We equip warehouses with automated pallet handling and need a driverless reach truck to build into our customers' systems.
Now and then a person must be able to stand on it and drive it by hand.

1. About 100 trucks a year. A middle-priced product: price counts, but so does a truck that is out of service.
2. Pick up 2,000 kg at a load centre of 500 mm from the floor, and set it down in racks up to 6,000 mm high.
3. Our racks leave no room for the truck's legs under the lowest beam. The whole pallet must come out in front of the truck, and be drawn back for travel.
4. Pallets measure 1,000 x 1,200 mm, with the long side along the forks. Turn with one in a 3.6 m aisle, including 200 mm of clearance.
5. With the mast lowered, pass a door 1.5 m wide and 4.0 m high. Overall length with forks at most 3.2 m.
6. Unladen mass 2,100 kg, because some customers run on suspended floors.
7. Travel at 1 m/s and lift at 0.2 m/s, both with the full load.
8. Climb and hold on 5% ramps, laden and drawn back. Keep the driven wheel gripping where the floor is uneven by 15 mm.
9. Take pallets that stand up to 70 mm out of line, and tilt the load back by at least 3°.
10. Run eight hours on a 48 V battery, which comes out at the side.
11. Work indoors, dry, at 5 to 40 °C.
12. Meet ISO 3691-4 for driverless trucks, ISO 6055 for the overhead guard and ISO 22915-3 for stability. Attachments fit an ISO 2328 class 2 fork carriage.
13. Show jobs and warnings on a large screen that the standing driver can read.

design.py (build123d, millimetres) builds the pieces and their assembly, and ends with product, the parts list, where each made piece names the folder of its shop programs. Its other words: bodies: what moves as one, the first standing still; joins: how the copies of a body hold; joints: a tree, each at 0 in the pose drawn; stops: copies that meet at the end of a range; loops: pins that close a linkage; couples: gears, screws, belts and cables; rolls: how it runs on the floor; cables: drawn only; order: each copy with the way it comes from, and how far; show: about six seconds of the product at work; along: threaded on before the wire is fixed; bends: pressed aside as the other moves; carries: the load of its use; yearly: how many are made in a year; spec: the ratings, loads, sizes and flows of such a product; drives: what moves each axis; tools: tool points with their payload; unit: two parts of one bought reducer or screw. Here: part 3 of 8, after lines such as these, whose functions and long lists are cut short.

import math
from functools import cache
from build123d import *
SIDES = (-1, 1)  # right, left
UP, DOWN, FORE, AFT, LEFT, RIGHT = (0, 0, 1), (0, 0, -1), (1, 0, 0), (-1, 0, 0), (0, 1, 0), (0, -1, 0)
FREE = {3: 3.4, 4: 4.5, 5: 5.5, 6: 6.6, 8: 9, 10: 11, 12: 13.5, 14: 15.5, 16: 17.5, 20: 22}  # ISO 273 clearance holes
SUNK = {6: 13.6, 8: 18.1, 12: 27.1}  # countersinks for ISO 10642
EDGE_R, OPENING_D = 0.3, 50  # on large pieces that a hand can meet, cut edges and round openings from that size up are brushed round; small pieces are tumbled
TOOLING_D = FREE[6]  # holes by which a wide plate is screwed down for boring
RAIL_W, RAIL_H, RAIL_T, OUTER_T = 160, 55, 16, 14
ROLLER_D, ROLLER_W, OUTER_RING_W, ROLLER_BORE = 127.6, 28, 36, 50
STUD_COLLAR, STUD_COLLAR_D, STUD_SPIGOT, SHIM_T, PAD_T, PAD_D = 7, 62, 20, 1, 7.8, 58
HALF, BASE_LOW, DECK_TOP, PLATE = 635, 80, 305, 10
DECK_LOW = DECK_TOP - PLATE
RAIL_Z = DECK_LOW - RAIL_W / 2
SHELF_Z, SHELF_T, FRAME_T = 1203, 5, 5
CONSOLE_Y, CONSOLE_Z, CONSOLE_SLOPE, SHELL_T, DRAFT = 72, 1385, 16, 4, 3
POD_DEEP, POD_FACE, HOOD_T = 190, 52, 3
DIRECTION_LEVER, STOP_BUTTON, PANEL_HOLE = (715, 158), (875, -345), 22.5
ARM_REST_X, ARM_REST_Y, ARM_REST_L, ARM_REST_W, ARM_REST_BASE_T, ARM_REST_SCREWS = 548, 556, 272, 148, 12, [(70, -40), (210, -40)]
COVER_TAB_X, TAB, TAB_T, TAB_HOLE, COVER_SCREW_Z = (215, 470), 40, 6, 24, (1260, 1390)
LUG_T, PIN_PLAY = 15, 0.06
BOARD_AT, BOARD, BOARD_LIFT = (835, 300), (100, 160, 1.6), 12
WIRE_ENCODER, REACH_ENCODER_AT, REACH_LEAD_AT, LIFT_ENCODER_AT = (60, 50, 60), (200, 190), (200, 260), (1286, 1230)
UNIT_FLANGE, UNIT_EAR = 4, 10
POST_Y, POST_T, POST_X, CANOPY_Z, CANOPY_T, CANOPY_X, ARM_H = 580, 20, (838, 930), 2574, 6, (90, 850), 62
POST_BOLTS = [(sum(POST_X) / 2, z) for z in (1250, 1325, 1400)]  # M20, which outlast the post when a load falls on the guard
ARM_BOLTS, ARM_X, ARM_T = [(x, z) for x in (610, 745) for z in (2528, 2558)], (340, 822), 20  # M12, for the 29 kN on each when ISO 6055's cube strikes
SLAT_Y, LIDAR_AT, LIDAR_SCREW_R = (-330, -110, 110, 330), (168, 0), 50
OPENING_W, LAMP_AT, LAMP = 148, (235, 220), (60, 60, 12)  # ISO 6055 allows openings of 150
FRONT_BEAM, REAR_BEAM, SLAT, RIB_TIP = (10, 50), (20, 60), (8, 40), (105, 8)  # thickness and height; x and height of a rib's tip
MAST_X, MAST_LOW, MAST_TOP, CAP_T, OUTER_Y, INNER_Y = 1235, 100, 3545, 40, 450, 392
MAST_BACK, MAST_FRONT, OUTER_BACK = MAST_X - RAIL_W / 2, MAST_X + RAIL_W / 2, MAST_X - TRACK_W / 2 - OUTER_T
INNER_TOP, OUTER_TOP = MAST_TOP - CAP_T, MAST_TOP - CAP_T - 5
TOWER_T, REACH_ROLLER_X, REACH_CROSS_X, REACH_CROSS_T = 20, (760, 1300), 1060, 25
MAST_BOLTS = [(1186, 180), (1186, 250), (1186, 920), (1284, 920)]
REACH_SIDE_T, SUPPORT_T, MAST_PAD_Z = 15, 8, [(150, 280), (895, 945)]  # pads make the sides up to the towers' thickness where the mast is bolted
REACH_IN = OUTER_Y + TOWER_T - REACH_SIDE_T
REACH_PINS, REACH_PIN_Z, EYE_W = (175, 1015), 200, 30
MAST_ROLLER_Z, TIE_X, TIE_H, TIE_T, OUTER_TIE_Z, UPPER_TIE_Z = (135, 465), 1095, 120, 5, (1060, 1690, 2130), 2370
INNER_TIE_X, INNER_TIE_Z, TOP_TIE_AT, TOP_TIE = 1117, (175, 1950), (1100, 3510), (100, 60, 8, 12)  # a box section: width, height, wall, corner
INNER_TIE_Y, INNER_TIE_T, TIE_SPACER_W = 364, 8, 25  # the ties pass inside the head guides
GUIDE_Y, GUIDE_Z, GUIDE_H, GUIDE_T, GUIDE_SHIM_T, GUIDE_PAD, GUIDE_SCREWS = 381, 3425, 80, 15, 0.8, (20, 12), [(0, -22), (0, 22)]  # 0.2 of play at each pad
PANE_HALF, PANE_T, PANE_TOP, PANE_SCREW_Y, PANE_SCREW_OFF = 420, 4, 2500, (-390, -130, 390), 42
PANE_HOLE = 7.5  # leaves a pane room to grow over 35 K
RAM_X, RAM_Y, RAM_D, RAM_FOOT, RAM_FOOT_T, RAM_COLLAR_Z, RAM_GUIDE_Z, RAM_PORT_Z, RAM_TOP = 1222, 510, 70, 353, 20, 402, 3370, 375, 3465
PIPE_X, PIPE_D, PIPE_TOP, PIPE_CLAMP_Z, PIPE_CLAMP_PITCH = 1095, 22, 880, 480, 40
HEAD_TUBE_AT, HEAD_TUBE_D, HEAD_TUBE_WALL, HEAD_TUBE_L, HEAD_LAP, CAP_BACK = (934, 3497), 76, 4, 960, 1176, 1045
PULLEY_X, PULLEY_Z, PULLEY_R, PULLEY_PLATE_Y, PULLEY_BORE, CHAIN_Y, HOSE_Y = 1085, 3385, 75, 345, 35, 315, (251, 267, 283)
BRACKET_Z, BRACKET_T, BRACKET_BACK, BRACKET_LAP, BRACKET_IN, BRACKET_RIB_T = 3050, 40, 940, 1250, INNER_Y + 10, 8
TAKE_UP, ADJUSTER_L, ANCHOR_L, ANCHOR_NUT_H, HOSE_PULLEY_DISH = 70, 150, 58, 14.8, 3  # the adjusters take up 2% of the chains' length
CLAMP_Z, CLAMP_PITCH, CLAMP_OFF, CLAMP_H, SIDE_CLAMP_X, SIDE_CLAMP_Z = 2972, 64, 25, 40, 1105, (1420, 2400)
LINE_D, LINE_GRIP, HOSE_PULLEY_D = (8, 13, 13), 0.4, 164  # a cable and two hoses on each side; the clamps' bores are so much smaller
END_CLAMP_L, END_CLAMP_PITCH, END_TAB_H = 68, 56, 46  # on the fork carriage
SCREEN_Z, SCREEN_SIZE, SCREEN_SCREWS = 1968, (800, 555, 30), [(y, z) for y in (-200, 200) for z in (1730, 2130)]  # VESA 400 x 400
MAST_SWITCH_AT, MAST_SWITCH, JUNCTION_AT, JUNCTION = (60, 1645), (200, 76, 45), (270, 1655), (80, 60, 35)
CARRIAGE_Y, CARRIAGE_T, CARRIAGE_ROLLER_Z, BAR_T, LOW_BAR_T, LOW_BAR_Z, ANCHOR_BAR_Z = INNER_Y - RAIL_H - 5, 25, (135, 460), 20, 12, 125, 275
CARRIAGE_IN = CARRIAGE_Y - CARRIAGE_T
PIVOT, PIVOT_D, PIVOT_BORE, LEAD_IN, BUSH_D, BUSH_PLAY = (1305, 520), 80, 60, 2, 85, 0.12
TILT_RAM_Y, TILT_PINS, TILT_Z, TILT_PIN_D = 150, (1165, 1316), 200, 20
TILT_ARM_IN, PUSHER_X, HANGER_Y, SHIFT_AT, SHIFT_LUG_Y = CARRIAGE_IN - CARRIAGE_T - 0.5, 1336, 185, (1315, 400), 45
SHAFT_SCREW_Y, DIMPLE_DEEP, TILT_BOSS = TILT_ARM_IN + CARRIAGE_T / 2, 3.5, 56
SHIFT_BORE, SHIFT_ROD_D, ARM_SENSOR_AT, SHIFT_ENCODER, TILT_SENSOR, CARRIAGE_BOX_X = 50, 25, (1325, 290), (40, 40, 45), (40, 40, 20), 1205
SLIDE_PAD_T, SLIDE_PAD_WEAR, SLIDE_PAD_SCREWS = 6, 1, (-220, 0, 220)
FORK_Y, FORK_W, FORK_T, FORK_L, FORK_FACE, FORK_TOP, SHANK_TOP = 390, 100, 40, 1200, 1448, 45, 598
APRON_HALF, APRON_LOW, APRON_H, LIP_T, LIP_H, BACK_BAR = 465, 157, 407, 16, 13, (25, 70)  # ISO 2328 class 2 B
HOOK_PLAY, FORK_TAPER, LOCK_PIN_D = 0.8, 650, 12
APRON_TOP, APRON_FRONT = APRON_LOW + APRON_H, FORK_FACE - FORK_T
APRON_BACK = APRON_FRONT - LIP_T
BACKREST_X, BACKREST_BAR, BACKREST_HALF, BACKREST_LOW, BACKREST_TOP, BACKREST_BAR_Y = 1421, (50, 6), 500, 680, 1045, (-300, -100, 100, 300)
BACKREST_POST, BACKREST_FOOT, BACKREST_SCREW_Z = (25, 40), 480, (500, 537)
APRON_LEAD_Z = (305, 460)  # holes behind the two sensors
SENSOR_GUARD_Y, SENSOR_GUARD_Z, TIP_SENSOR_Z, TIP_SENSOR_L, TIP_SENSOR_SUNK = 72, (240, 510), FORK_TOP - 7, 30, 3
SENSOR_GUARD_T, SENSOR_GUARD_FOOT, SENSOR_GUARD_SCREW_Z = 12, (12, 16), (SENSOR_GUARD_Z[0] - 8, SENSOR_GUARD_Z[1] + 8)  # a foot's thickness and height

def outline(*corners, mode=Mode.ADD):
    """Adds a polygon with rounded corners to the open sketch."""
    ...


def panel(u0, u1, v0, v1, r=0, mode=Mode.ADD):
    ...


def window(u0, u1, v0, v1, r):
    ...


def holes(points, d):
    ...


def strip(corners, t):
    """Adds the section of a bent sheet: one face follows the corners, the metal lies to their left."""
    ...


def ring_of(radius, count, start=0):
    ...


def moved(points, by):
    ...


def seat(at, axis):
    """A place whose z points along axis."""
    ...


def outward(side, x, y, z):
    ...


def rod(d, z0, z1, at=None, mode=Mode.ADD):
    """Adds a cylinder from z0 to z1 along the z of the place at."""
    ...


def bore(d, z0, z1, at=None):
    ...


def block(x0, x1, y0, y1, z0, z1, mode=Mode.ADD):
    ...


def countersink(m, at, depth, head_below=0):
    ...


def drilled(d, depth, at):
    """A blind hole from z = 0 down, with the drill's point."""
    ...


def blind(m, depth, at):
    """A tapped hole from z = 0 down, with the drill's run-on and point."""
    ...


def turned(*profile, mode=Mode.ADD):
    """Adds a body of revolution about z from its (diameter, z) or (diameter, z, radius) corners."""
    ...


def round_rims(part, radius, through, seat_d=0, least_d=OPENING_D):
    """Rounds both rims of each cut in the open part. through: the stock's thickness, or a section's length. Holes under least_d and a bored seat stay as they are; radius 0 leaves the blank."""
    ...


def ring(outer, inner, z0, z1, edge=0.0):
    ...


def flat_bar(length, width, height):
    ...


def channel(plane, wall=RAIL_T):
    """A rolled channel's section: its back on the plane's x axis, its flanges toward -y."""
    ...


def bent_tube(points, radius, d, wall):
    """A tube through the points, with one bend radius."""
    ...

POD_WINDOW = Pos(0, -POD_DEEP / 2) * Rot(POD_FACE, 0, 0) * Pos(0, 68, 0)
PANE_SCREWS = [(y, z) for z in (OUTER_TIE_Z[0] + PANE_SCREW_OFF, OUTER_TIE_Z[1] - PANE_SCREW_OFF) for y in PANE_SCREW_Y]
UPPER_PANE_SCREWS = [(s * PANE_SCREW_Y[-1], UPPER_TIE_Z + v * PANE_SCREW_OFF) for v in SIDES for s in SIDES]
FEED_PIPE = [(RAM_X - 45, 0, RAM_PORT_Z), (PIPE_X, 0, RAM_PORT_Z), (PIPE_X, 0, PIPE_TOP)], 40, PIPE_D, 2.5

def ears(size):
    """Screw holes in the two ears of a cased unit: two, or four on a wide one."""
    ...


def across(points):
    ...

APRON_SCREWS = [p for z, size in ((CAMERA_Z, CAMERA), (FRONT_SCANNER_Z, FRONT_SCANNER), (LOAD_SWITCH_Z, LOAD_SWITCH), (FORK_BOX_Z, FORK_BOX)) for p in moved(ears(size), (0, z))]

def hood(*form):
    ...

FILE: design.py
def shoulder_profile(*top):
    lean = math.tan(math.radians(DRAFT))
    return [(-10 * lean, -10), (top[0][1] * lean, top[0][1], 45), *top, (ARM_REST_L - 55 * lean, 55, 40), (ARM_REST_L + 10 * lean, -10)]


ARM_REST_FORM = shoulder_profile((70, 120, 120), (130, 135, 150), (225, 135, 60)), ARM_REST_W, (DRAFT, DRAFT), 30
SHOULDER_FORM = shoulder_profile((110, 92, 400)), ARM_REST_W, (DRAFT, DRAFT), 30
POD_FORM = [(-164, -10), (-114, 116, 135), (114, 116, 135), (164, -10)], POD_DEEP, (90 - POD_FACE, 15), 14


@cache
def make_arm_rest():
    return hood(*ARM_REST_FORM)


@cache
def make_left_shoulder():
    return hood(*SHOULDER_FORM)


@cache
def make_shoulder_base():
    with BuildPart() as part:
        with BuildSketch():
            panel(0, ARM_REST_L, -ARM_REST_W / 2, ARM_REST_W / 2, 30)
            holes(ARM_REST_SCREWS, 5)
        extrude(amount=ARM_REST_BASE_T / 2, both=True)
    return part.part


@cache
def make_instrument_pod():
    with BuildPart() as part:
        add(hood(*POD_FORM))
        bore(PANEL_HOLE, -HOOD_T - 1, 1, POD_WINDOW)
    return part.part


@cache
def make_hand_wheel():
    with BuildPart() as part:
        turned((0, 52), (60, 52, 30), (140, 46, 20), (186, 54, 9), (186, 26, 9), (160, 26), (150, 40), (40, 42), (34, 14), (0, 14))
        for at in ring_of(104, 12):  # finger scallops
            bore(34, 0, 60, Pos(*at))
        rod(26, 30, 54, Pos(0, 0) * Rot(0, 0, -30) * Pos(70, 0))
        bore(10, 41.3, 55, Rot(0, 0, -30) * Pos(70, 0))  # seats of the heat-set inserts
        bore(8.5, 32, 55, Rot(0, 0, -30) * Pos(70, 0))
        bore(12.2, 13, 38)
        bore(7, 7.5, 25, seat((0, 0, 21), FORE))
        bore(5.5, 0, 25, seat((0, 0, 21), FORE))
    return part.part


# ---------------------------------------------------------------- guard
@cache
def make_guard_post(edge_r=EDGE_R):
    with BuildPart() as part:
        with BuildSketch(Plane.XZ):
            rear, front = POST_X
            outline((rear, SHELF_Z + 20, 5), (front, SHELF_Z + 20, 5), (front, 1800, 2500), (880, 2300, 1200), (828, CANOPY_Z, 6), (585, CANOPY_Z, 4), (585, CANOPY_Z - ARM_H, 4),
                    (735, CANOPY_Z - ARM_H, 40), (782, 2420, 150), (rear, 1800, 2500))
            holes(POST_BOLTS, FREE[20])
            holes(ARM_BOLTS, FREE[12])
        extrude(amount=POST_T / 2, both=True)
        round_rims(part, edge_r, POST_T)
    return part.part


@cache
def make_canopy_arm(edge_r=EDGE_R):
    with BuildPart() as part:
        with BuildSketch(Plane.XZ):
            panel(*ARM_X, CANOPY_Z - ARM_H, CANOPY_Z)
            holes(ARM_BOLTS, 12)
        extrude(amount=ARM_T / 2, both=True)
        round_rims(part, edge_r, ARM_T)
    return part.part


@cache
def make_canopy(edge_r=EDGE_R):
    with BuildPart() as part:
        with BuildSketch():
            panel(*CANOPY_X, -POST_Y, POST_Y, 20)
            edges = (12 - POST_Y, *SLAT_Y, POST_Y - 12)
            for y0, y1 in zip(edges, edges[1:]):
                window(300, 800, (y0 + y1 - OPENING_W) / 2, (y0 + y1 + OPENING_W) / 2, 25)
            holes(moved(across(ears(LAMP)), LAMP_AT), 6)
            holes([(205, s * 450) for s in SIDES], 60)
            holes([LIDAR_AT], 24)
            holes(moved(ring_of(LIDAR_SCREW_R, 3), LIDAR_AT), FREE[6])
        extrude(amount=CANOPY_T)
        round_rims(part, edge_r, CANOPY_T)
    return part.part


@cache
def make_canopy_beam():
    return flat_bar(FRONT_BEAM[0], 2 * (POST_Y - ARM_T), FRONT_BEAM[1])


@cache
def make_canopy_rear_beam():  # joins the arms' ends over the driver
    return flat_bar(REAR_BEAM[0], 2 * (POST_Y - ARM_T), REAR_BEAM[1])


@cache
def make_canopy_slat():
    return flat_bar(ARM_X[1] - FRONT_BEAM[0] - ARM_X[0] - REAR_BEAM[0], *SLAT)


@cache
def make_canopy_rib():  # carries a slat on behind the rear beam, to the canopy's edge
    with BuildPart() as part:
        with BuildSketch(Plane.XZ):
            outline((ARM_X[0], 0), (RIB_TIP[0], 0), (RIB_TIP[0], -RIB_TIP[1], 4), (ARM_X[0], -SLAT[1]))
        extrude(amount=SLAT[0] / 2, both=True)
    return part.part


# ---------------------------------------------------------------- reach carriage
@cache
def make_reach_side(edge_r=EDGE_R):
    with BuildPart() as part:
        with BuildSketch(Plane.XZ):
            top = DECK_LOW - 7
            outline((REACH_ROLLER_X[0] - 45, 150, 20), (1000, MAST_LOW + 12, 100), (1345, MAST_LOW + 12, 15), (1345, top, 15), (MAST_FRONT, top + 30), (MAST_FRONT, 960, 10), (MAST_BACK - 5, 960, 10),
                    (REACH_CROSS_X, 520, 30), (REACH_CROSS_X - 30, top, 40), (REACH_ROLLER_X[0] - 45, top, 20))
            holes([(x, RAIL_Z) for x in REACH_ROLLER_X], STUD_SPIGOT + 0.5)
            holes(MAST_BOLTS, FREE[14])
            window(RAM_X - 42, RAM_X + 52, RAM_COLLAR_Z + 75, 870, 40)  # behind the lift ram
            holes([(x, RAIL_Z - 10) for x in (870, 990)], 80)
            holes([(PIPE_X + s * PIPE_CLAMP_PITCH / 2, PIPE_CLAMP_Z) for s in SIDES], 6)
        extrude(amount=REACH_SIDE_T / 2, both=True)
        round_rims(part, edge_r, REACH_SIDE_T)
    return part.part


def mast_pad(low, high):
    with BuildPart() as part:
        with BuildSketch(Plane.XZ):
            panel(MAST_BACK + 7, MAST_FRONT - 7, low, high, 8)
            holes([(x, z) for x, z in MAST_BOLTS if low < z < high], FREE[14])
            window(REACH_ROLLER_X[1] - 70, MAST_FRONT + 30, RAIL_Z - 30, RAIL_Z + 30, 20)  # clears the front stud's weld
        extrude(amount=(REACH_IN - OUTER_Y) / 2, both=True)
    return part.part


@cache
def make_lower_mast_pad():
    return mast_pad(*MAST_PAD_Z[0])


@cache
def make_upper_mast_pad():
    return mast_pad(*MAST_PAD_Z[1])


@cache
def make_reach_cross_plate(edge_r=EDGE_R):
    with BuildPart() as part:
        with BuildSketch(Plane.YZ):
            panel(-REACH_IN, REACH_IN, MAST_LOW + 20, DECK_LOW - 15)
            for s in SIDES:
                window(*sorted((s * 215, s * 400)), MAST_LOW + 52, REACH_PIN_Z + 30, 30)
        extrude(amount=REACH_CROSS_T)
        round_rims(part, edge_r, REACH_CROSS_T)
    return part.part


@cache
def make_reach_support_plate(edge_r=EDGE_R):
    with BuildPart() as part:
        with BuildSketch():
            half = [(REACH_CROSS_X, REACH_IN), (REACH_ROLLER_X[0] + 40, REACH_IN), (REACH_ROLLER_X[0] + 40, 370, 20), (960, 270, 40), (960, 110, 20), (REACH_CROSS_X - 20, 90, 15)]
            outline(*half, *[(c[0], -c[1], *c[2:]) for c in half[::-1]])
        extrude(amount=SUPPORT_T)
        round_rims(part, edge_r, SUPPORT_T)
    return part.part


@cache
def make_reach_lug():
    with BuildPart() as part:
        with BuildSketch(Plane.XZ):
            x = REACH_PINS[1] - 30
            outline((REACH_CROSS_X, REACH_PIN_Z - 50), (REACH_CROSS_X, REACH_PIN_Z + 50), (x, REACH_PIN_Z + 28, 22), (x, REACH_PIN_Z - 28, 22))
            holes([(REACH_PINS[1], REACH_PIN_Z)], 25)
        extrude(amount=LUG_T / 2, both=True)
    return part.part


@cache
def make_ram_foot():
    with BuildPart() as part:
        with BuildSketch():
            y = OUTER_Y + TOWER_T - RAM_Y
            outline((-55, y), (55, y), (40, 42, 25), (-40, 42, 25))
        extrude(amount=-RAM_FOOT_T)
        countersink(12, seat((0, 0, -RAM_FOOT_T), DOWN), RAM_FOOT_T)
    return part.part


@cache
def make_ram_collar():
    return ring(80, 71, 0, 45)


@cache
def make_roller_stud():
    with BuildPart() as part:
        end = STUD_COLLAR + ROLLER_W
        turned((0, -14), (STUD_SPIGOT - 2, -14), (STUD_SPIGOT, -13), (STUD_SPIGOT, 0), (STUD_COLLAR_D, 0), (STUD_COLLAR_D, STUD_COLLAR), (ROLLER_BORE, STUD_COLLAR), (ROLLER_BORE, end - 1), (ROLLER_BORE - 2, end), (0, end))
        blind(8, 16, Pos(0, 0, end))
    return part.part


@cache
def make_roller_shim():  # none to two of them set the side play of a welded frame
    with BuildPart() as part:
        with BuildSketch():
            Circle(STUD_COLLAR_D / 2)
            holes([(0, 0)], ROLLER_BORE + 0.4)
        extrude(amount=SHIM_T)
    return part.part


@cache
def make_thrust_pad():  # keeps the roller on its stud and runs on the channel's web
    with BuildPart() as part:
        turned((0, 0), (PAD_D, 0), (PAD_D, PAD_T - 1), (PAD_D - 2, PAD_T), (0, PAD_T))
        bore(SUNK[8], PAD_T - 1, PAD_T)
        countersink(8, Pos(0, 0, PAD_T - 1), PAD_T)
    return part.part


# ---------------------------------------------------------------- outer mast
def outer_upright(edge_r, tapped):
    with BuildPart() as part:
        extrude(channel(Plane.XY.offset(MAST_LOW), OUTER_T), amount=OUTER_TOP - MAST_LOW)
        round_rims(part, edge_r, OUTER_TOP - MAST_LOW)
        for m, x, z in tapped:
            bore(m, -OUTER_T - 1, 1, seat((x, 0, z), LEFT))
    return part.part


@cache
def make_left_outer_upright(edge_r=EDGE_R):
    x, z = LIFT_ENCODER_AT
    return outer_upright(edge_r, [(14, u - MAST_X, v) for u, v in MAST_BOLTS] + [(6, x - MAST_X, z + v) for v, _ in ears(WIRE_ENCODER)])


@cache
def make_right_outer_upright(edge_r=EDGE_R):
    return outer_upright(edge_r, [(14, MAST_X - u, v) for u, v in MAST_BOLTS])


def outer_tie(edge_r, y, end, drillings=()):
    with BuildPart() as part:
        with BuildSketch():
            strip([(end, y), (TIE_X, y, 18), (TIE_X, -y, 18), (end, -y)], TIE_T)
        extrude(amount=TIE_H / 2, both=True)
        round_rims(part, edge_r, TIE_T)
        for d, across_mast, z in drillings:
            bore(d, -1, TIE_T + 1, seat((TIE_X, across_mast, z), FORE))
    return part.part


@cache
def make_outer_tie(edge_r=EDGE_R):
    """One tie for the three lower places: it has the holes of the screen, the switch, the junction box and the pane."""
    rows = {z - tie for _, z in SCREEN_SCREWS for tie in OUTER_TIE_Z if abs(z - tie) < TIE_H / 2}
    units = moved(ears(MAST_SWITCH), MAST_SWITCH_AT) + moved(ears(JUNCTION), JUNCTION_AT)
    pane = [(6, y, s * PANE_SCREW_OFF) for y in PANE_SCREW_Y for s in SIDES]
    return outer_tie(edge_r, OUTER_Y + TIE_T, OUTER_BACK + 28, pane + [(FREE[8], y, z) for y in {y for y, _ in SCREEN_SCREWS} for z in rows] + [(6, y, z - OUTER_TIE_Z[1]) for y, z in units])


@cache
def make_upper_tie(edge_r=EDGE_R):  # butts on the uprights' flanges, inside the hose clamps
    return outer_tie(edge_r, OUTER_Y - 15, OUTER_BACK, [(6, y, z - UPPER_TIE_Z) for y, z in UPPER_PANE_SCREWS])


@cache
def make_mast_pane():  # keeps the driver's hands from the passing ties, ISO 3691-1; notched round the switch and the junction box
    with BuildPart() as part:
        with BuildSketch(Plane.YZ):
            panel(-PANE_HALF, PANE_HALF, OUTER_TIE_Z[0] + 20, OUTER_TIE_Z[1] - 20, 10)
            left, right = JUNCTION_AT[0] + JUNCTION[0] / 2 + 3 * UNIT_EAR, MAST_SWITCH_AT[0] - MAST_SWITCH[0] / 2 - 3 * UNIT_EAR
            window(right, left, OUTER_TIE_Z[1] - TIE_H / 2 - 8, SCREEN_Z, 5)
            window(right, 2 * MAST_SWITCH_AT[0] - right, MAST_SWITCH_AT[1] - MAST_SWITCH[1] / 2 - 3, SCREEN_Z, 5)
            holes(PANE_SCREWS, PANE_HOLE)
        extrude(amount=-PANE_T)
    return part.part


@cache
def make_upper_pane():  # the same above the screen
    with BuildPart() as part:
        with BuildSketch(Plane.YZ):
            panel(-PANE_HALF, PANE_HALF, SCREEN_Z + SCREEN_SIZE[1] / 2 + 4, PANE_TOP, 10)
            holes(UPPER_PANE_SCREWS, PANE_HOLE)
        extrude(amount=-PANE_T)
    return part.part


@cache
def make_guide_seat():  # sets a head guide's jaw off from the outer upright
    with BuildPart() as part:
        block(20, 60, -GUIDE_H / 2, GUIDE_H / 2, 0, GUIDE_T)
    return part.part


@cache
def make_guide_jaw():  # reaches over the inner upright's flange
    with BuildPart() as part:
        block(-11, 54, -GUIDE_H / 2, GUIDE_H / 2, -GUIDE_T, 0)
        for at in GUIDE_SCREWS:
            countersink(6, Pos(*at), GUIDE_T)
    return part.part


def guide_strip(thick, hole):
    with BuildPart() as part:
        with BuildSketch():
            Rectangle(GUIDE_PAD[0], GUIDE_H)
            holes(GUIDE_SCREWS, hole)
        extrude(amount=-thick)
    return part.part


@cache
def make_guide_shim():  # its thickness is chosen on the welded mast
    return guide_strip(GUIDE_SHIM_T, FREE[6])


@cache
def make_guide_pad():  # greased; the inner mast slides between four of them, and they lift out for renewal
    return guide_strip(GUIDE_PAD[1], 6)

@cache
def make_head_plate(edge_r=EDGE_R):
    with BuildPart() as part:
        with BuildSketch(Plane.XZ):
            outline((CAP_BACK - 5, MAST_TOP), (HEAD_TUBE_AT[0] - 113, MAST_TOP, 48), (1100, 3235, 20), (HEAD_LAP, 3235), (HEAD_LAP, OUTER_TOP), (CAP_BACK - 5, OUTER_TOP, 8))
            holes([HEAD_TUBE_AT], HEAD_TUBE_D + 0.2)
        extrude(amount=PLATE / 2, both=True)
        round_rims(part, edge_r, PLATE)
    return part.part


@cache
def make_head_tube(edge_r=EDGE_R):  # ties the outer uprights' heads, where the raised inner mast bears
    with BuildPart() as part:
        add(ring(HEAD_TUBE_D, HEAD_TUBE_D - 2 * HEAD_TUBE_WALL, -HEAD_TUBE_L / 2, HEAD_TUBE_L / 2))
        round_rims(part, edge_r, HEAD_TUBE_L)
    return part.part


@cache
def make_head_gusset():  # from the upright to the tube, inside the head plate
    return flat_bar(OUTER_BACK - HEAD_TUBE_AT[0] - HEAD_TUBE_D / 2, OUTER_Y - BRACKET_IN, PLATE)


@cache
def make_ram_guide():  # a loose collar: the barrel follows its rod, so the gland doesn't guide the mast
    with BuildPart() as part:
        with BuildSketch():
            half = [(38, OUTER_Y - RAM_Y), (38, -42), (52, -25, 20), (52, 52, 50)]
            outline(*half, *[(-c[0], *c[1:]) for c in half[::-1]])
            holes([(0, 0)], RAM_D + 6)
        extrude(amount=LUG_T)
    return part.part


@cache
def make_chain_bracket(edge_r=EDGE_R):
    with BuildPart() as part:
        with BuildSketch():
            y = OUTER_Y + 21
            outline((BRACKET_LAP, OUTER_Y), (BRACKET_LAP, y), (BRACKET_BACK, y, 109), (BRACKET_BACK, 293, 15), (1050, 293, 15), (1095, BRACKET_IN, 20), (OUTER_BACK, BRACKET_IN), (OUTER_BACK, OUTER_Y))
            holes([(OUTER_BACK, OUTER_Y)], 10)
            holes([(PULLEY_X - PULLEY_R, CHAIN_Y)], FREE[16])
        extrude(amount=BRACKET_T / 2, both=True)
        round_rims(part, edge_r, BRACKET_T)
    return part.part


@cache
def make_left_bracket_rib():  # welded along the bracket and up the upright
    with BuildPart() as part:
        with BuildSketch():
            y = OUTER_Y + BRACKET_RIB_T
            strip([(HEAD_LAP, y), (BRACKET_BACK + 4, y, 108), (BRACKET_BACK + 4, 335)], BRACKET_RIB_T)
        extrude(amount=135)
        with BuildSketch(Plane.XZ):
            outline((900, 70), (1058, 70), (MAST_BACK, 137), (900, 137))
        extrude(amount=-600, mode=Mode.SUBTRACT)
    return part.part


@cache
def make_right_bracket_rib():
    with BuildPart() as part:
        add(make_left_bracket_rib().mirror(Plane.XZ))
    return part.part


@cache
def make_hose_arm():
    with BuildPart() as part:
        with BuildSketch(Plane.YZ):
            y0, z0, z1 = HOSE_Y[1] - 46, CLAMP_Z - 27, CLAMP_Z + 27
            outline((y0, z0, 5), (325, z0, 10), (362, BRACKET_Z), (362, BRACKET_Z + 30, 3), (315, BRACKET_Z + 30, 3), (315, BRACKET_Z), (298, z1, 10), (y0, z1, 5))
            holes([(HOSE_Y[1] + s * CLAMP_PITCH / 2, CLAMP_Z) for s in SIDES], 5)
        extrude(amount=2.5, both=True)
    return part.part


@cache
def make_clamp_tab():
    with BuildPart() as part:
        with BuildSketch(Plane.XZ):
            panel(SIDE_CLAMP_X - 46, OUTER_BACK + 28, -27, 27, 5)
            holes([(SIDE_CLAMP_X + s * CLAMP_PITCH / 2, 0) for s in SIDES], 5)
        extrude(amount=2.5, both=True)
    return part.part


@cache
def make_feed_pipe():
    return bent_tube(*FEED_PIPE)


# ---------------------------------------------------------------- inner mast
@cache
def make_inner_upright(edge_r=EDGE_R):
    with BuildPart() as part:
        extrude(channel(Plane.XY.offset(MAST_LOW)), amount=INNER_TOP - MAST_LOW)
        round_rims(part, edge_r, INNER_TOP - MAST_LOW)
        for z in MAST_ROLLER_Z:
            bore(STUD_SPIGOT + 0.5, -RAIL_T - 1, 1, seat((0, 0, z), LEFT))
    return part.part


@cache
def make_inner_tie():
    return flat_bar(INNER_TIE_T, 2 * INNER_TIE_Y, 100)


@cache
def make_tie_spacer():
    return flat_bar(MAST_BACK - INNER_TIE_X - INNER_TIE_T, TIE_SPACER_W, 80)


@cache
def make_mast_cap(edge_r=EDGE_R):
    with BuildPart() as part:
        with BuildSketch():
            y, notch, wing = INNER_Y - RAIL_H, PULLEY_PLATE_Y + TOWER_T, OUTER_Y + 25
            outline((CAP_BACK, notch), (MAST_BACK, notch), (MAST_BACK, y), (MAST_FRONT, y, 6), (MAST_FRONT, OUTER_Y, 6), (RAM_X + 25, RAM_Y + 36, 30), (RAM_X - 30, RAM_Y + 36, 30), (1140, wing, 30), (CAP_BACK, wing, 6))
            holes([(MAST_BACK, notch)], 10)
        extrude(amount=CAP_T / 2, both=True)
        round_rims(part, edge_r, CAP_T)
        for s in SIDES:  # countersunk from both faces, so that it serves either side
            countersink(12, seat((RAM_X, RAM_Y, s * CAP_T / 2), (0, 0, s)), CAP_T)
    return part.part


@cache
def make_top_tie():  # between the pulley plates: it bears the bending from the rams outside to the chains inside
    with BuildPart() as part:
        w, h, wall, corner = TOP_TIE
        with BuildSketch(Plane.XZ):
            RectangleRounded(w, h, corner)
            RectangleRounded(w - 2 * wall, h - 2 * wall, corner - wall, mode=Mode.SUBTRACT)
        extrude(amount=PULLEY_PLATE_Y, both=True)
        bore(6, -h / 2, 0)  # vent
    return part.part


@cache
def make_hose_keeper():  # under the top tie, 3 above a hose pulley's rims
    return flat_bar(50, HOSE_Y[2] - HOSE_Y[0] + 28, PLATE)


@cache
def make_pulley_plate():
    with BuildPart() as part:
        with BuildSketch(Plane.XZ):
            outline((CAP_BACK - 2, MAST_TOP, 4), (1030, PULLEY_Z - 30, 30), (1110, 3260, 10), (MAST_BACK, 3260), (MAST_BACK, MAST_TOP))
            holes([(PULLEY_X, PULLEY_Z)], PULLEY_BORE + 0.5)
        extrude(amount=TOWER_T / 2, both=True)
    return part.part


PULLEY_FACE = PULLEY_PLATE_Y - CHAIN_Y - 16  # from the plate to the chain pulley and its bearing
PULLEY_CLIP = PULLEY_PLATE_Y - HOSE_Y[0] + 10.5 - HOSE_PULLEY_DISH


@cache
def make_pulley_axle():
    with BuildPart() as part:
        d, g = PULLEY_BORE, PULLEY_CLIP
        turned((0, -26), (d - 2, -26), (d, -25), (d, 0), (44, 0), (44, PULLEY_FACE), (d, PULLEY_FACE), (d, g), (33, g), (33, g + 1.6), (d, g + 1.6), (d, g + 5), (d - 2, g + 6), (0, g + 6))
    return part.part


@cache
def make_chain_pulley():
    with BuildPart() as part:
        rim, tread = 2 * PULLEY_R + 6, 2 * PULLEY_R - 16
        turned((73, 0), (rim - 2, 0), (rim, 1), (rim, 3.8), (tread, 3.8), (tread, 28.2), (rim, 28.2), (rim, 31), (rim - 2, 32), (64, 32), (64, 27), (71.97, 27), (71.97, 0.5))  # N7 seat of the 3207 bearing
    return part.part


@cache
def make_pulley_spacer():
    return ring(44, PULLEY_BORE + 0.2, 0, PULLEY_PLATE_Y - HOSE_Y[2] - 10 - PULLEY_FACE - 27, 0.5)


@cache
def make_hose_pulley():
    with BuildPart() as part:
        rim, wide = HOSE_PULLEY_D, HOSE_Y[2] - HOSE_Y[0] + 20
        lines = [(2 * PULLEY_R - d, HOSE_Y[2] - y + 10, d / 2 + 0.3) for y, d in zip(HOSE_Y[::-1], LINE_D[::-1])]
        grooves = [c for tread, z, half in lines for c in ((rim, z - half), (tread, z - half), (tread, z + half), (rim, z + half))]
        step, floor = wide - HOSE_PULLEY_DISH / 2, wide - HOSE_PULLEY_DISH
        steps = [(124, wide), (124, step), (80, step), (80, floor), (PULLEY_BORE + 0.3, floor)]
        turned((PULLEY_BORE + 0.3, 0), (rim - 2, 0), (rim, 1), *grooves, (rim, wide - 1), (rim - 2, wide), *steps)
    return part.part


# ---------------------------------------------------------------- fork carriage, tilt frame, apron and forks
@cache
def make_carriage_side(edge_r=EDGE_R):
    with BuildPart() as part:
        with BuildSketch(Plane.XZ):
            x, z = PIVOT
            outline((1185, MAST_LOW), (1280, MAST_LOW, 10), (1280, 390, 40), (x + TILT_BOSS, z - 45, 40), (x + TILT_BOSS, z + TILT_BOSS, TILT_BOSS), (1240, z + TILT_BOSS, 40), (1185, z - 10, 40))
            holes([PIVOT], BUSH_D)
            holes([(MAST_X, z) for z in CARRIAGE_ROLLER_Z], STUD_SPIGOT + 0.5)
            holes([(MAST_X, 230), (MAST_X, 380), (MAST_X, 545)], TOOLING_D)
        extrude(amount=CARRIAGE_T / 2, both=True)
        round_rims(part, edge_r, CARRIAGE_T, seat_d=BUSH_D)
    return part.part


@cache
def make_carriage_low_bar():
    return flat_bar(120, 2 * CARRIAGE_IN, LOW_BAR_T)


@cache
def make_anchor_bar():
    with BuildPart() as part:
        with BuildSketch():
            half = [(1135, CARRIAGE_Y + 3, 6), (1184.5, CARRIAGE_Y + 3), (1184.5, CARRIAGE_IN), (1258, CARRIAGE_IN)]
            outline(*half, *[(c[0], -c[1], *c[2:]) for c in half[::-1]])
            for s in SIDES:
                holes([(PULLEY_X + PULLEY_R, s * CHAIN_Y)], FREE[16])
                window(PULLEY_X + PULLEY_R - 11, PULLEY_X + PULLEY_R + 16, *sorted((s * (HOSE_Y[0] - 63), s * (HOSE_Y[2] + 9))), 8)  # the lines go down through it, and the cable comes up again
            holes(moved(across(ears(JUNCTION)), (CARRIAGE_BOX_X, 0)), 6)
        extrude(amount=BAR_T)
    return part.part


@cache
def make_end_clamp_tab():  # in the corner of anchor bar and carriage side
    with BuildPart() as part:
        with BuildSketch():
            Rectangle(2 * (CARRIAGE_IN - HOSE_Y[1]), END_TAB_H)
            holes([(s * END_CLAMP_PITCH / 2, 0) for s in SIDES], 5)
        extrude(amount=-TAB_T)
    return part.part


@cache
def make_tilt_ram_lug():
    with BuildPart() as part:
        with BuildSketch(Plane.XZ):
            panel(TILT_PINS[0] - 27, TILT_PINS[0] + 25, LOW_BAR_Z + LOW_BAR_T, ANCHOR_BAR_Z)
            holes([(TILT_PINS[0], TILT_Z)], TILT_PIN_D)
        extrude(amount=LUG_T / 2, both=True)
    return part.part


@cache
def make_tilt_arm(edge_r=EDGE_R):
    with BuildPart() as part:
        with BuildSketch(Plane.XZ):
            x, z = PIVOT
            outline((x, TILT_Z - 42, 8), (x + TILT_BOSS, TILT_Z - 42, 4), (x + TILT_BOSS, z + TILT_BOSS, 45), (x - TILT_BOSS, z + TILT_BOSS, 45), (x - TILT_BOSS, z - 50, 60))
            holes([PIVOT], PIVOT_D + BUSH_PLAY)
            holes(moved(across(ears(SHIFT_ENCODER)), ARM_SENSOR_AT), 6)
        extrude(amount=CARRIAGE_T / 2, both=True)
        round_rims(part, edge_r, CARRIAGE_T, seat_d=PIVOT_D + BUSH_PLAY)
        bore(10, 0, TILT_BOSS + 1, Pos(PIVOT[0], 0, PIVOT[1]))
        for s in SIDES:
            countersink(12, outward(s, SHIFT_AT[0], CARRIAGE_T / 2, SHIFT_AT[1]), CARRIAGE_T)
    return part.part


@cache
def make_pusher_bar():
    with BuildPart() as part:
        Box(BACK_BAR[0], 2 * TILT_ARM_IN, BACK_BAR[1])
        for y in SLIDE_PAD_SCREWS:
            blind(6, 14, seat((BACK_BAR[0] / 2, y, 0), FORE))
    return part.part


@cache
def make_pusher_lug():
    with BuildPart() as part:
        with BuildSketch(Plane.XZ):
            x = TILT_PINS[1] - 20
            outline((PUSHER_X, TILT_Z - 28), (PUSHER_X, TILT_Z + 28), (x, TILT_Z + 22, 16), (x, TILT_Z - 22, 16))
            holes([(TILT_PINS[1], TILT_Z)], TILT_PIN_D)
        extrude(amount=LUG_T / 2, both=True)
    return part.part


@cache
def make_slide_pad():  # greased
    with BuildPart() as part:
        with BuildSketch(Plane.YZ):
            RectangleRounded(520, 56, 6)
        extrude(amount=-SLIDE_PAD_T)
        for y in SLIDE_PAD_SCREWS:
            countersink(6, seat((0, y, 0), FORE), SLIDE_PAD_T, SLIDE_PAD_WEAR)
    return part.part


@cache
def make_tilt_shaft():  # a thick tube, which 2 t bend by less than its bushes' play
    with BuildPart() as part:
        add(ring(PIVOT_D, PIVOT_BORE, -CARRIAGE_Y, CARRIAGE_Y, LEAD_IN))
        for s in SIDES:  # for the dog points of the set screws
            drilled(7.5, DIMPLE_DEEP, seat((0, -PIVOT_D / 2, s * SHAFT_SCREW_Y), RIGHT))
    return part.part


@cache
def make_apron(edge_r=EDGE_R):
    with BuildPart() as part:
        with BuildSketch(Plane.YZ):
            panel(-APRON_HALF, APRON_HALF, APRON_LOW, APRON_TOP)
            for s in SIDES:
                window(*sorted((s * 75, s * 330)), APRON_LOW + 95, APRON_TOP - 95, 25)
                holes([(s * (FORK_Y + FORK_W / 2 + 10), APRON_TOP - 95)], 8)
                for y in (FORK_Y, FORK_Y - 100, FORK_Y - 200):  # notches for the lock pins
                    window(s * y - (LOCK_PIN_D + HOOK_PLAY) / 2, s * y + (LOCK_PIN_D + HOOK_PLAY) / 2, APRON_TOP - LIP_H + 1, APRON_TOP + 5, 2)
            holes(APRON_SCREWS + [(s * SENSOR_GUARD_Y, z) for s in SIDES for z in SENSOR_GUARD_SCREW_Z], 6)
            holes([(y, z) for y in BACKREST_BAR_Y[1:3] for z in BACKREST_SCREW_Z], 12)
            holes([(0, z) for z in APRON_LEAD_Z], 20)
        extrude(amount=LIP_T)
        round_rims(part, edge_r, LIP_T)
    return part.part


@cache
def make_apron_bar():
    return flat_bar(BACK_BAR[0], 2 * APRON_HALF, BACK_BAR[1])


@cache
def make_sensor_guard():  # stands out to the fork faces on each side of the apron's sensors; its feet are screwed on, so that it comes off for attachments
    with BuildPart() as part:
        (low, high), (thick, foot) = SENSOR_GUARD_Z, SENSOR_GUARD_FOOT
        with BuildSketch(Plane.XZ):
            outline((0, low - foot), (thick, low - foot), (thick, low), (FORK_T, low), (FORK_T, high), (thick, high), (thick, high + foot), (0, high + foot))
        extrude(amount=SENSOR_GUARD_T / 2, both=True)
        for z in SENSOR_GUARD_SCREW_Z:
            bore(FREE[6], 0, thick, seat((0, 0, z), FORE))
    return part.part


@cache
def make_apron_hanger():
    with BuildPart() as part:
        with BuildSketch(Plane.XZ):
            x, z = PIVOT
            front, r = APRON_BACK - BACK_BAR[0], TILT_BOSS
            outline((front, z - 36), (front, z + 28), (x + 30, z + r, 30), (x - r, z + r, r - 2), (x - r, z - r, r - 2), (x + 30, z - r, 30))
            holes([PIVOT], BUSH_D)
        extrude(amount=CARRIAGE_T / 2, both=True)
    return part.part


@cache
def make_shift_lug():
    with BuildPart() as part:
        with BuildSketch(Plane.XZ):
            x, z = SHIFT_AT
            outline((APRON_BACK, z - 50), (APRON_BACK, z + 50), (x - 25, z + 22, 18), (x - 25, z - 22, 18))
            holes([SHIFT_AT], FREE[12])
        extrude(amount=-CARRIAGE_T)
    return part.part


@cache
def make_apron_keeper():  # hooks behind the pusher bar, so that forks set down on something can't swing the apron up
    with BuildPart() as part:
        with BuildSketch(Plane.XZ):
            x, low = PUSHER_X - 1, APRON_LOW + LIP_H + BACK_BAR[1]
            outline((APRON_BACK, low), (APRON_BACK, low + 44), (x - 26, low + 44, 20), (x - 26, low - 26, 6), (x, low - 26, 3), (x, low, 3))
        extrude(amount=CARRIAGE_T / 2, both=True)
    return part.part


@cache
def make_backrest_hoop(edge_r=EDGE_R):
    with BuildPart() as part:
        with BuildSketch(Plane.YZ):
            half = [(BACKREST_HALF, BACKREST_LOW - 10), (BACKREST_HALF, BACKREST_TOP - 60, 20), (BACKREST_HALF - 165, BACKREST_TOP, 20)]
            strip([*half, *[(-c[0], *c[1:]) for c in half[::-1]]], BACKREST_BAR[1])
        extrude(amount=BACKREST_BAR[0] / 2, both=True)
        round_rims(part, edge_r, BACKREST_BAR[1])
    return part.part


@cache
def make_backrest_rail():
    return flat_bar(BACKREST_BAR[0], 2 * (BACKREST_HALF - BACKREST_BAR[1]), BACKREST_BAR[1])


@cache
def make_backrest_bar():
    return flat_bar(*BACKREST_BAR, BACKREST_TOP - BACKREST_LOW - 2 * BACKREST_BAR[1])


@cache
def make_backrest_post():
    with BuildPart() as part:  # screwed to the apron's front, so that the backrest comes off for attachments
        thick, wide = BACKREST_POST
        block(0, thick, -wide / 2, wide / 2, BACKREST_FOOT, BACKREST_LOW)
        for z in BACKREST_SCREW_Z:
            bore(FREE[12], 0, thick, seat((0, 0, z), FORE))
    return part.part


@cache
def make_fork():  # a forged arm with welded hooks, bought proof-tested to ISO 2330
    with BuildPart() as part:
        back, tip, low, lip = APRON_FRONT, FORK_FACE + FORK_L, FORK_TOP - FORK_T, APRON_BACK - HOOK_PLAY
        with BuildSketch(Plane.XZ):
            hook, top, bottom = lip - 18, APRON_TOP, APRON_LOW - HOOK_PLAY
            jaws = [(hook, top - 12), (lip, top - 12), (lip, top), (back, top), (back, bottom), (lip, bottom), (lip, bottom + 12), (hook, bottom + 12)]
            outline((tip, FORK_TOP), (FORK_FACE, FORK_TOP, 25), (FORK_FACE, SHANK_TOP, 12), (hook, SHANK_TOP, 8), *jaws, (hook, APRON_LOW - 25, 8), (back, APRON_LOW - 40, 10),
                    (back, low, 45), (tip - FORK_TAPER, low), (tip, FORK_TOP - 14))
        extrude(amount=FORK_W / 2, both=True)
        with BuildSketch():
            panel(tip - FORK_W / 2, tip + 5, -FORK_W, FORK_W)
            holes([(tip - FORK_W / 2, 0)], FORK_W)
        extrude(amount=FORK_TOP + 1, mode=Mode.SUBTRACT)
        bore(16, APRON_TOP - 1, SHANK_TOP + 1, Pos(APRON_FRONT - LIP_T / 2, 0))
        along = seat((tip, 0, TIP_SENSOR_Z), FORE)  # its maker drills it for the lead, with a shoulder that the tip sensor is screwed against
        bore(8, -TIP_SENSOR_L - TIP_SENSOR_SUNK, 1, along)
        bore(6, back - tip - 1, 0, along)
    return part.part


# ---------------------------------------------------------------- bought units
def socket(af, z0, z1):
    extrude(Pos(0, 0, z0) * Face(Wire.make_polygon([(*p, 0) for p in ring_of(af / math.sqrt(3), 6)])), amount=z1 - z0, dir=UP, mode=Mode.SUBTRACT)


def hexagon(af, z0, z1):
    extrude(Pos(0, 0, z0) * Face(Wire.make_polygon([(*p, 0) for p in ring_of(af / math.sqrt(3), 6)])), amount=z1 - z0, dir=UP)


@cache
def cap_screw(m, length):  # ISO 4762
    head, key = {3: (5.5, 2.5), 4: (7, 3), 5: (8.5, 4), 6: (10, 5), 8: (13, 6), 10: (16, 8), 12: (18, 10)}[m]
    with BuildPart() as part:
        turned((0, -length), (m, -length), (m, 0), (head, 0), (head, 0.9 * m), (head - 0.2 * m, m), (0, m))
        socket(key, 0.45 * m, m)
    return part.part


@cache
def button_screw(m, length):  # ISO 7380
    head, high, key = {5: (9.5, 2.75, 3), 6: (10.5, 3.3, 4), 8: (14, 4.4, 5)}[m]
    with BuildPart() as part:
        turned((0, -length), (m, -length), (m, 0), (head, 0), (head, 0.2 * high), (0.8 * head, 0.7 * high), (0.5 * head, high), (0, high))
        socket(key, 0.35 * high, high)
    return part.part


@cache
def sunk_screw(m, length):  # ISO 10642
    with BuildPart() as part:
        turned((0, -length), (m, -length), (m, -0.62 * m), (2.24 * m, 0), (0, 0))
        socket(2 * m / 3, -0.4 * m, 0)
    return part.part


@cache
def hex_bolt(m, length):  # ISO 4017
    af, high = {10: (16, 6.4), 12: (18, 7.5), 14: (21, 8.8), 20: (30, 12.5)}[m]
    with BuildPart() as part:
        hexagon(af, 0, high)
        rod(m, -length, 0)
    return part.part


@cache
def set_screw(m, length):  # ISO 4026
    with BuildPart() as part:
        turned((0, -length), (m - 1.2, -length), (m, 0.6 - length), (m, 0), (0, 0))
        socket(m / 2, -0.4 * length, 0)
    return part.part


@cache
def make_shaft_screw():  # ISO 4028 M10 x 30
    with BuildPart() as part:
        turned((0, -30), (7, -30), (7, -25), (10, -25), (10, 0), (0, 0))
        socket(5, -6, 0)
    return part.part


@cache
def nut(m, af, high):
    with BuildPart() as part:
        hexagon(af, 0, high)
        bore(m, 0, high)
    return part.part


@cache
def circlip(shaft):  # DIN 471
    groove, thick, wide, lug, gap = {20: (19, 1.2, 2.6, 4, 3.6), 25: (23.9, 1.2, 3, 4.4, 4.2), 35: (33, 1.5, 3.9, 5.6, 5)}[shaft]
    with BuildPart() as part:
        with BuildSketch():
            with Locations((0, 0.2 * wide)):
                Circle(groove / 2 + 0.8 * wide)
            panel(-gap / 2 - lug, gap / 2 + lug, -groove / 2 - lug + 0.5, 0, 1)
            holes([(0, 0)], groove)
            window(-gap / 2, gap / 2, -shaft, 0, 0)
            holes([(s * (gap + lug) / 2, -(groove + lug) / 2) for s in SIDES], 2)
        extrude(amount=thick)
    return part.part


@cache
def make_standoff():
    with BuildPart() as part:
        hexagon(5.5, 0, BOARD_LIFT)
        rod(3, -5, 0)
        bore(3, BOARD_LIFT - 7, BOARD_LIFT)
    return part.part


@cache
def make_roller_inner_ring():
    with BuildPart() as part:
        turned((ROLLER_BORE, 0), (70, 0), (70, 6), (90, 6), (90, ROLLER_W - 6), (70, ROLLER_W - 6), (70, ROLLER_W), (ROLLER_BORE, ROLLER_W))
    return part.part


@cache
def make_roller_outer_ring():
    with BuildPart() as part:
        side = (ROLLER_W - OUTER_RING_W) / 2
        half = [(90.1, 5.95), (70.1, 5.95), (70.1, 0.5), (100, 0.5), (104, side), (ROLLER_D - 4, side), (ROLLER_D, side + 2)]
        turned(*half, *[(d, ROLLER_W - z) for d, z in half[::-1]])
    return part.part


@cache
def make_pulley_bearing_inner_ring():  # 3207: 35 x 72 x 27
    with BuildPart() as part:
        turned((PULLEY_BORE, 0), (48, 0), (48, 4), (59, 4), (59, 23), (48, 23), (48, 27), (PULLEY_BORE, 27))
    return part.part


@cache
def make_pulley_bearing_outer_ring():
    with BuildPart() as part:
        turned((52, 0), (72, 0), (72, 27), (52, 27), (52, 23.05), (59.1, 23.05), (59.1, 3.95), (52, 3.95))
    return part.part


TAPER_ROLLER_BEARING_BORE = 50  # bore
TAPER_ROLLER_BEARING_OD = 90  # outside diameter
TAPER_ROLLER_BEARING_T = 21.75  # width in all, back to back
TAPER_ROLLER_BEARING_B = 20  # width of the inner ring
TAPER_ROLLER_BEARING_CW = 17  # width of the outer ring
TAPER_ROLLER_BEARING_RI = 1.5  # inner ring: corner radius at the back, smallest
TAPER_ROLLER_BEARING_RO = 1.5  # outer ring: corner radius at the back, smallest
TAPER_ROLLER_BEARING_ROLLER = 9.4  # roller diameter, middle
TAPER_ROLLER_BEARING_N = 20  # rollers
TAPER_ROLLER_BEARING_ANGLE = 15.996  # outer raceway from the axis
TAPER_ROLLER_BEARING_LEAN = 14.12  # roller axis from the shaft's axis
TAPER_ROLLER_BEARING_APEX = -127.99  # height where the cones meet
TAPER_ROLLER_BEARING_S = 143.474  # from there to the roller's middle


def make_taper_roller_bearing_outer_ring():
    slope = math.tan(math.radians(TAPER_ROLLER_BEARING_ANGLE))
    with BuildPart() as ring:
        Cylinder(TAPER_ROLLER_BEARING_OD / 2, TAPER_ROLLER_BEARING_CW, align=(Align.CENTER, Align.CENTER, Align.MIN))
        fillet(ring.edges().filter_by(GeomType.CIRCLE).sort_by(Axis.Z)[0], TAPER_ROLLER_BEARING_RO)
        Cone(0.04 - TAPER_ROLLER_BEARING_APEX * slope, 0.04 + (TAPER_ROLLER_BEARING_CW - TAPER_ROLLER_BEARING_APEX) * slope, TAPER_ROLLER_BEARING_CW, align=(Align.CENTER, Align.CENTER, Align.MIN), mode=Mode.SUBTRACT)
    return ring.part
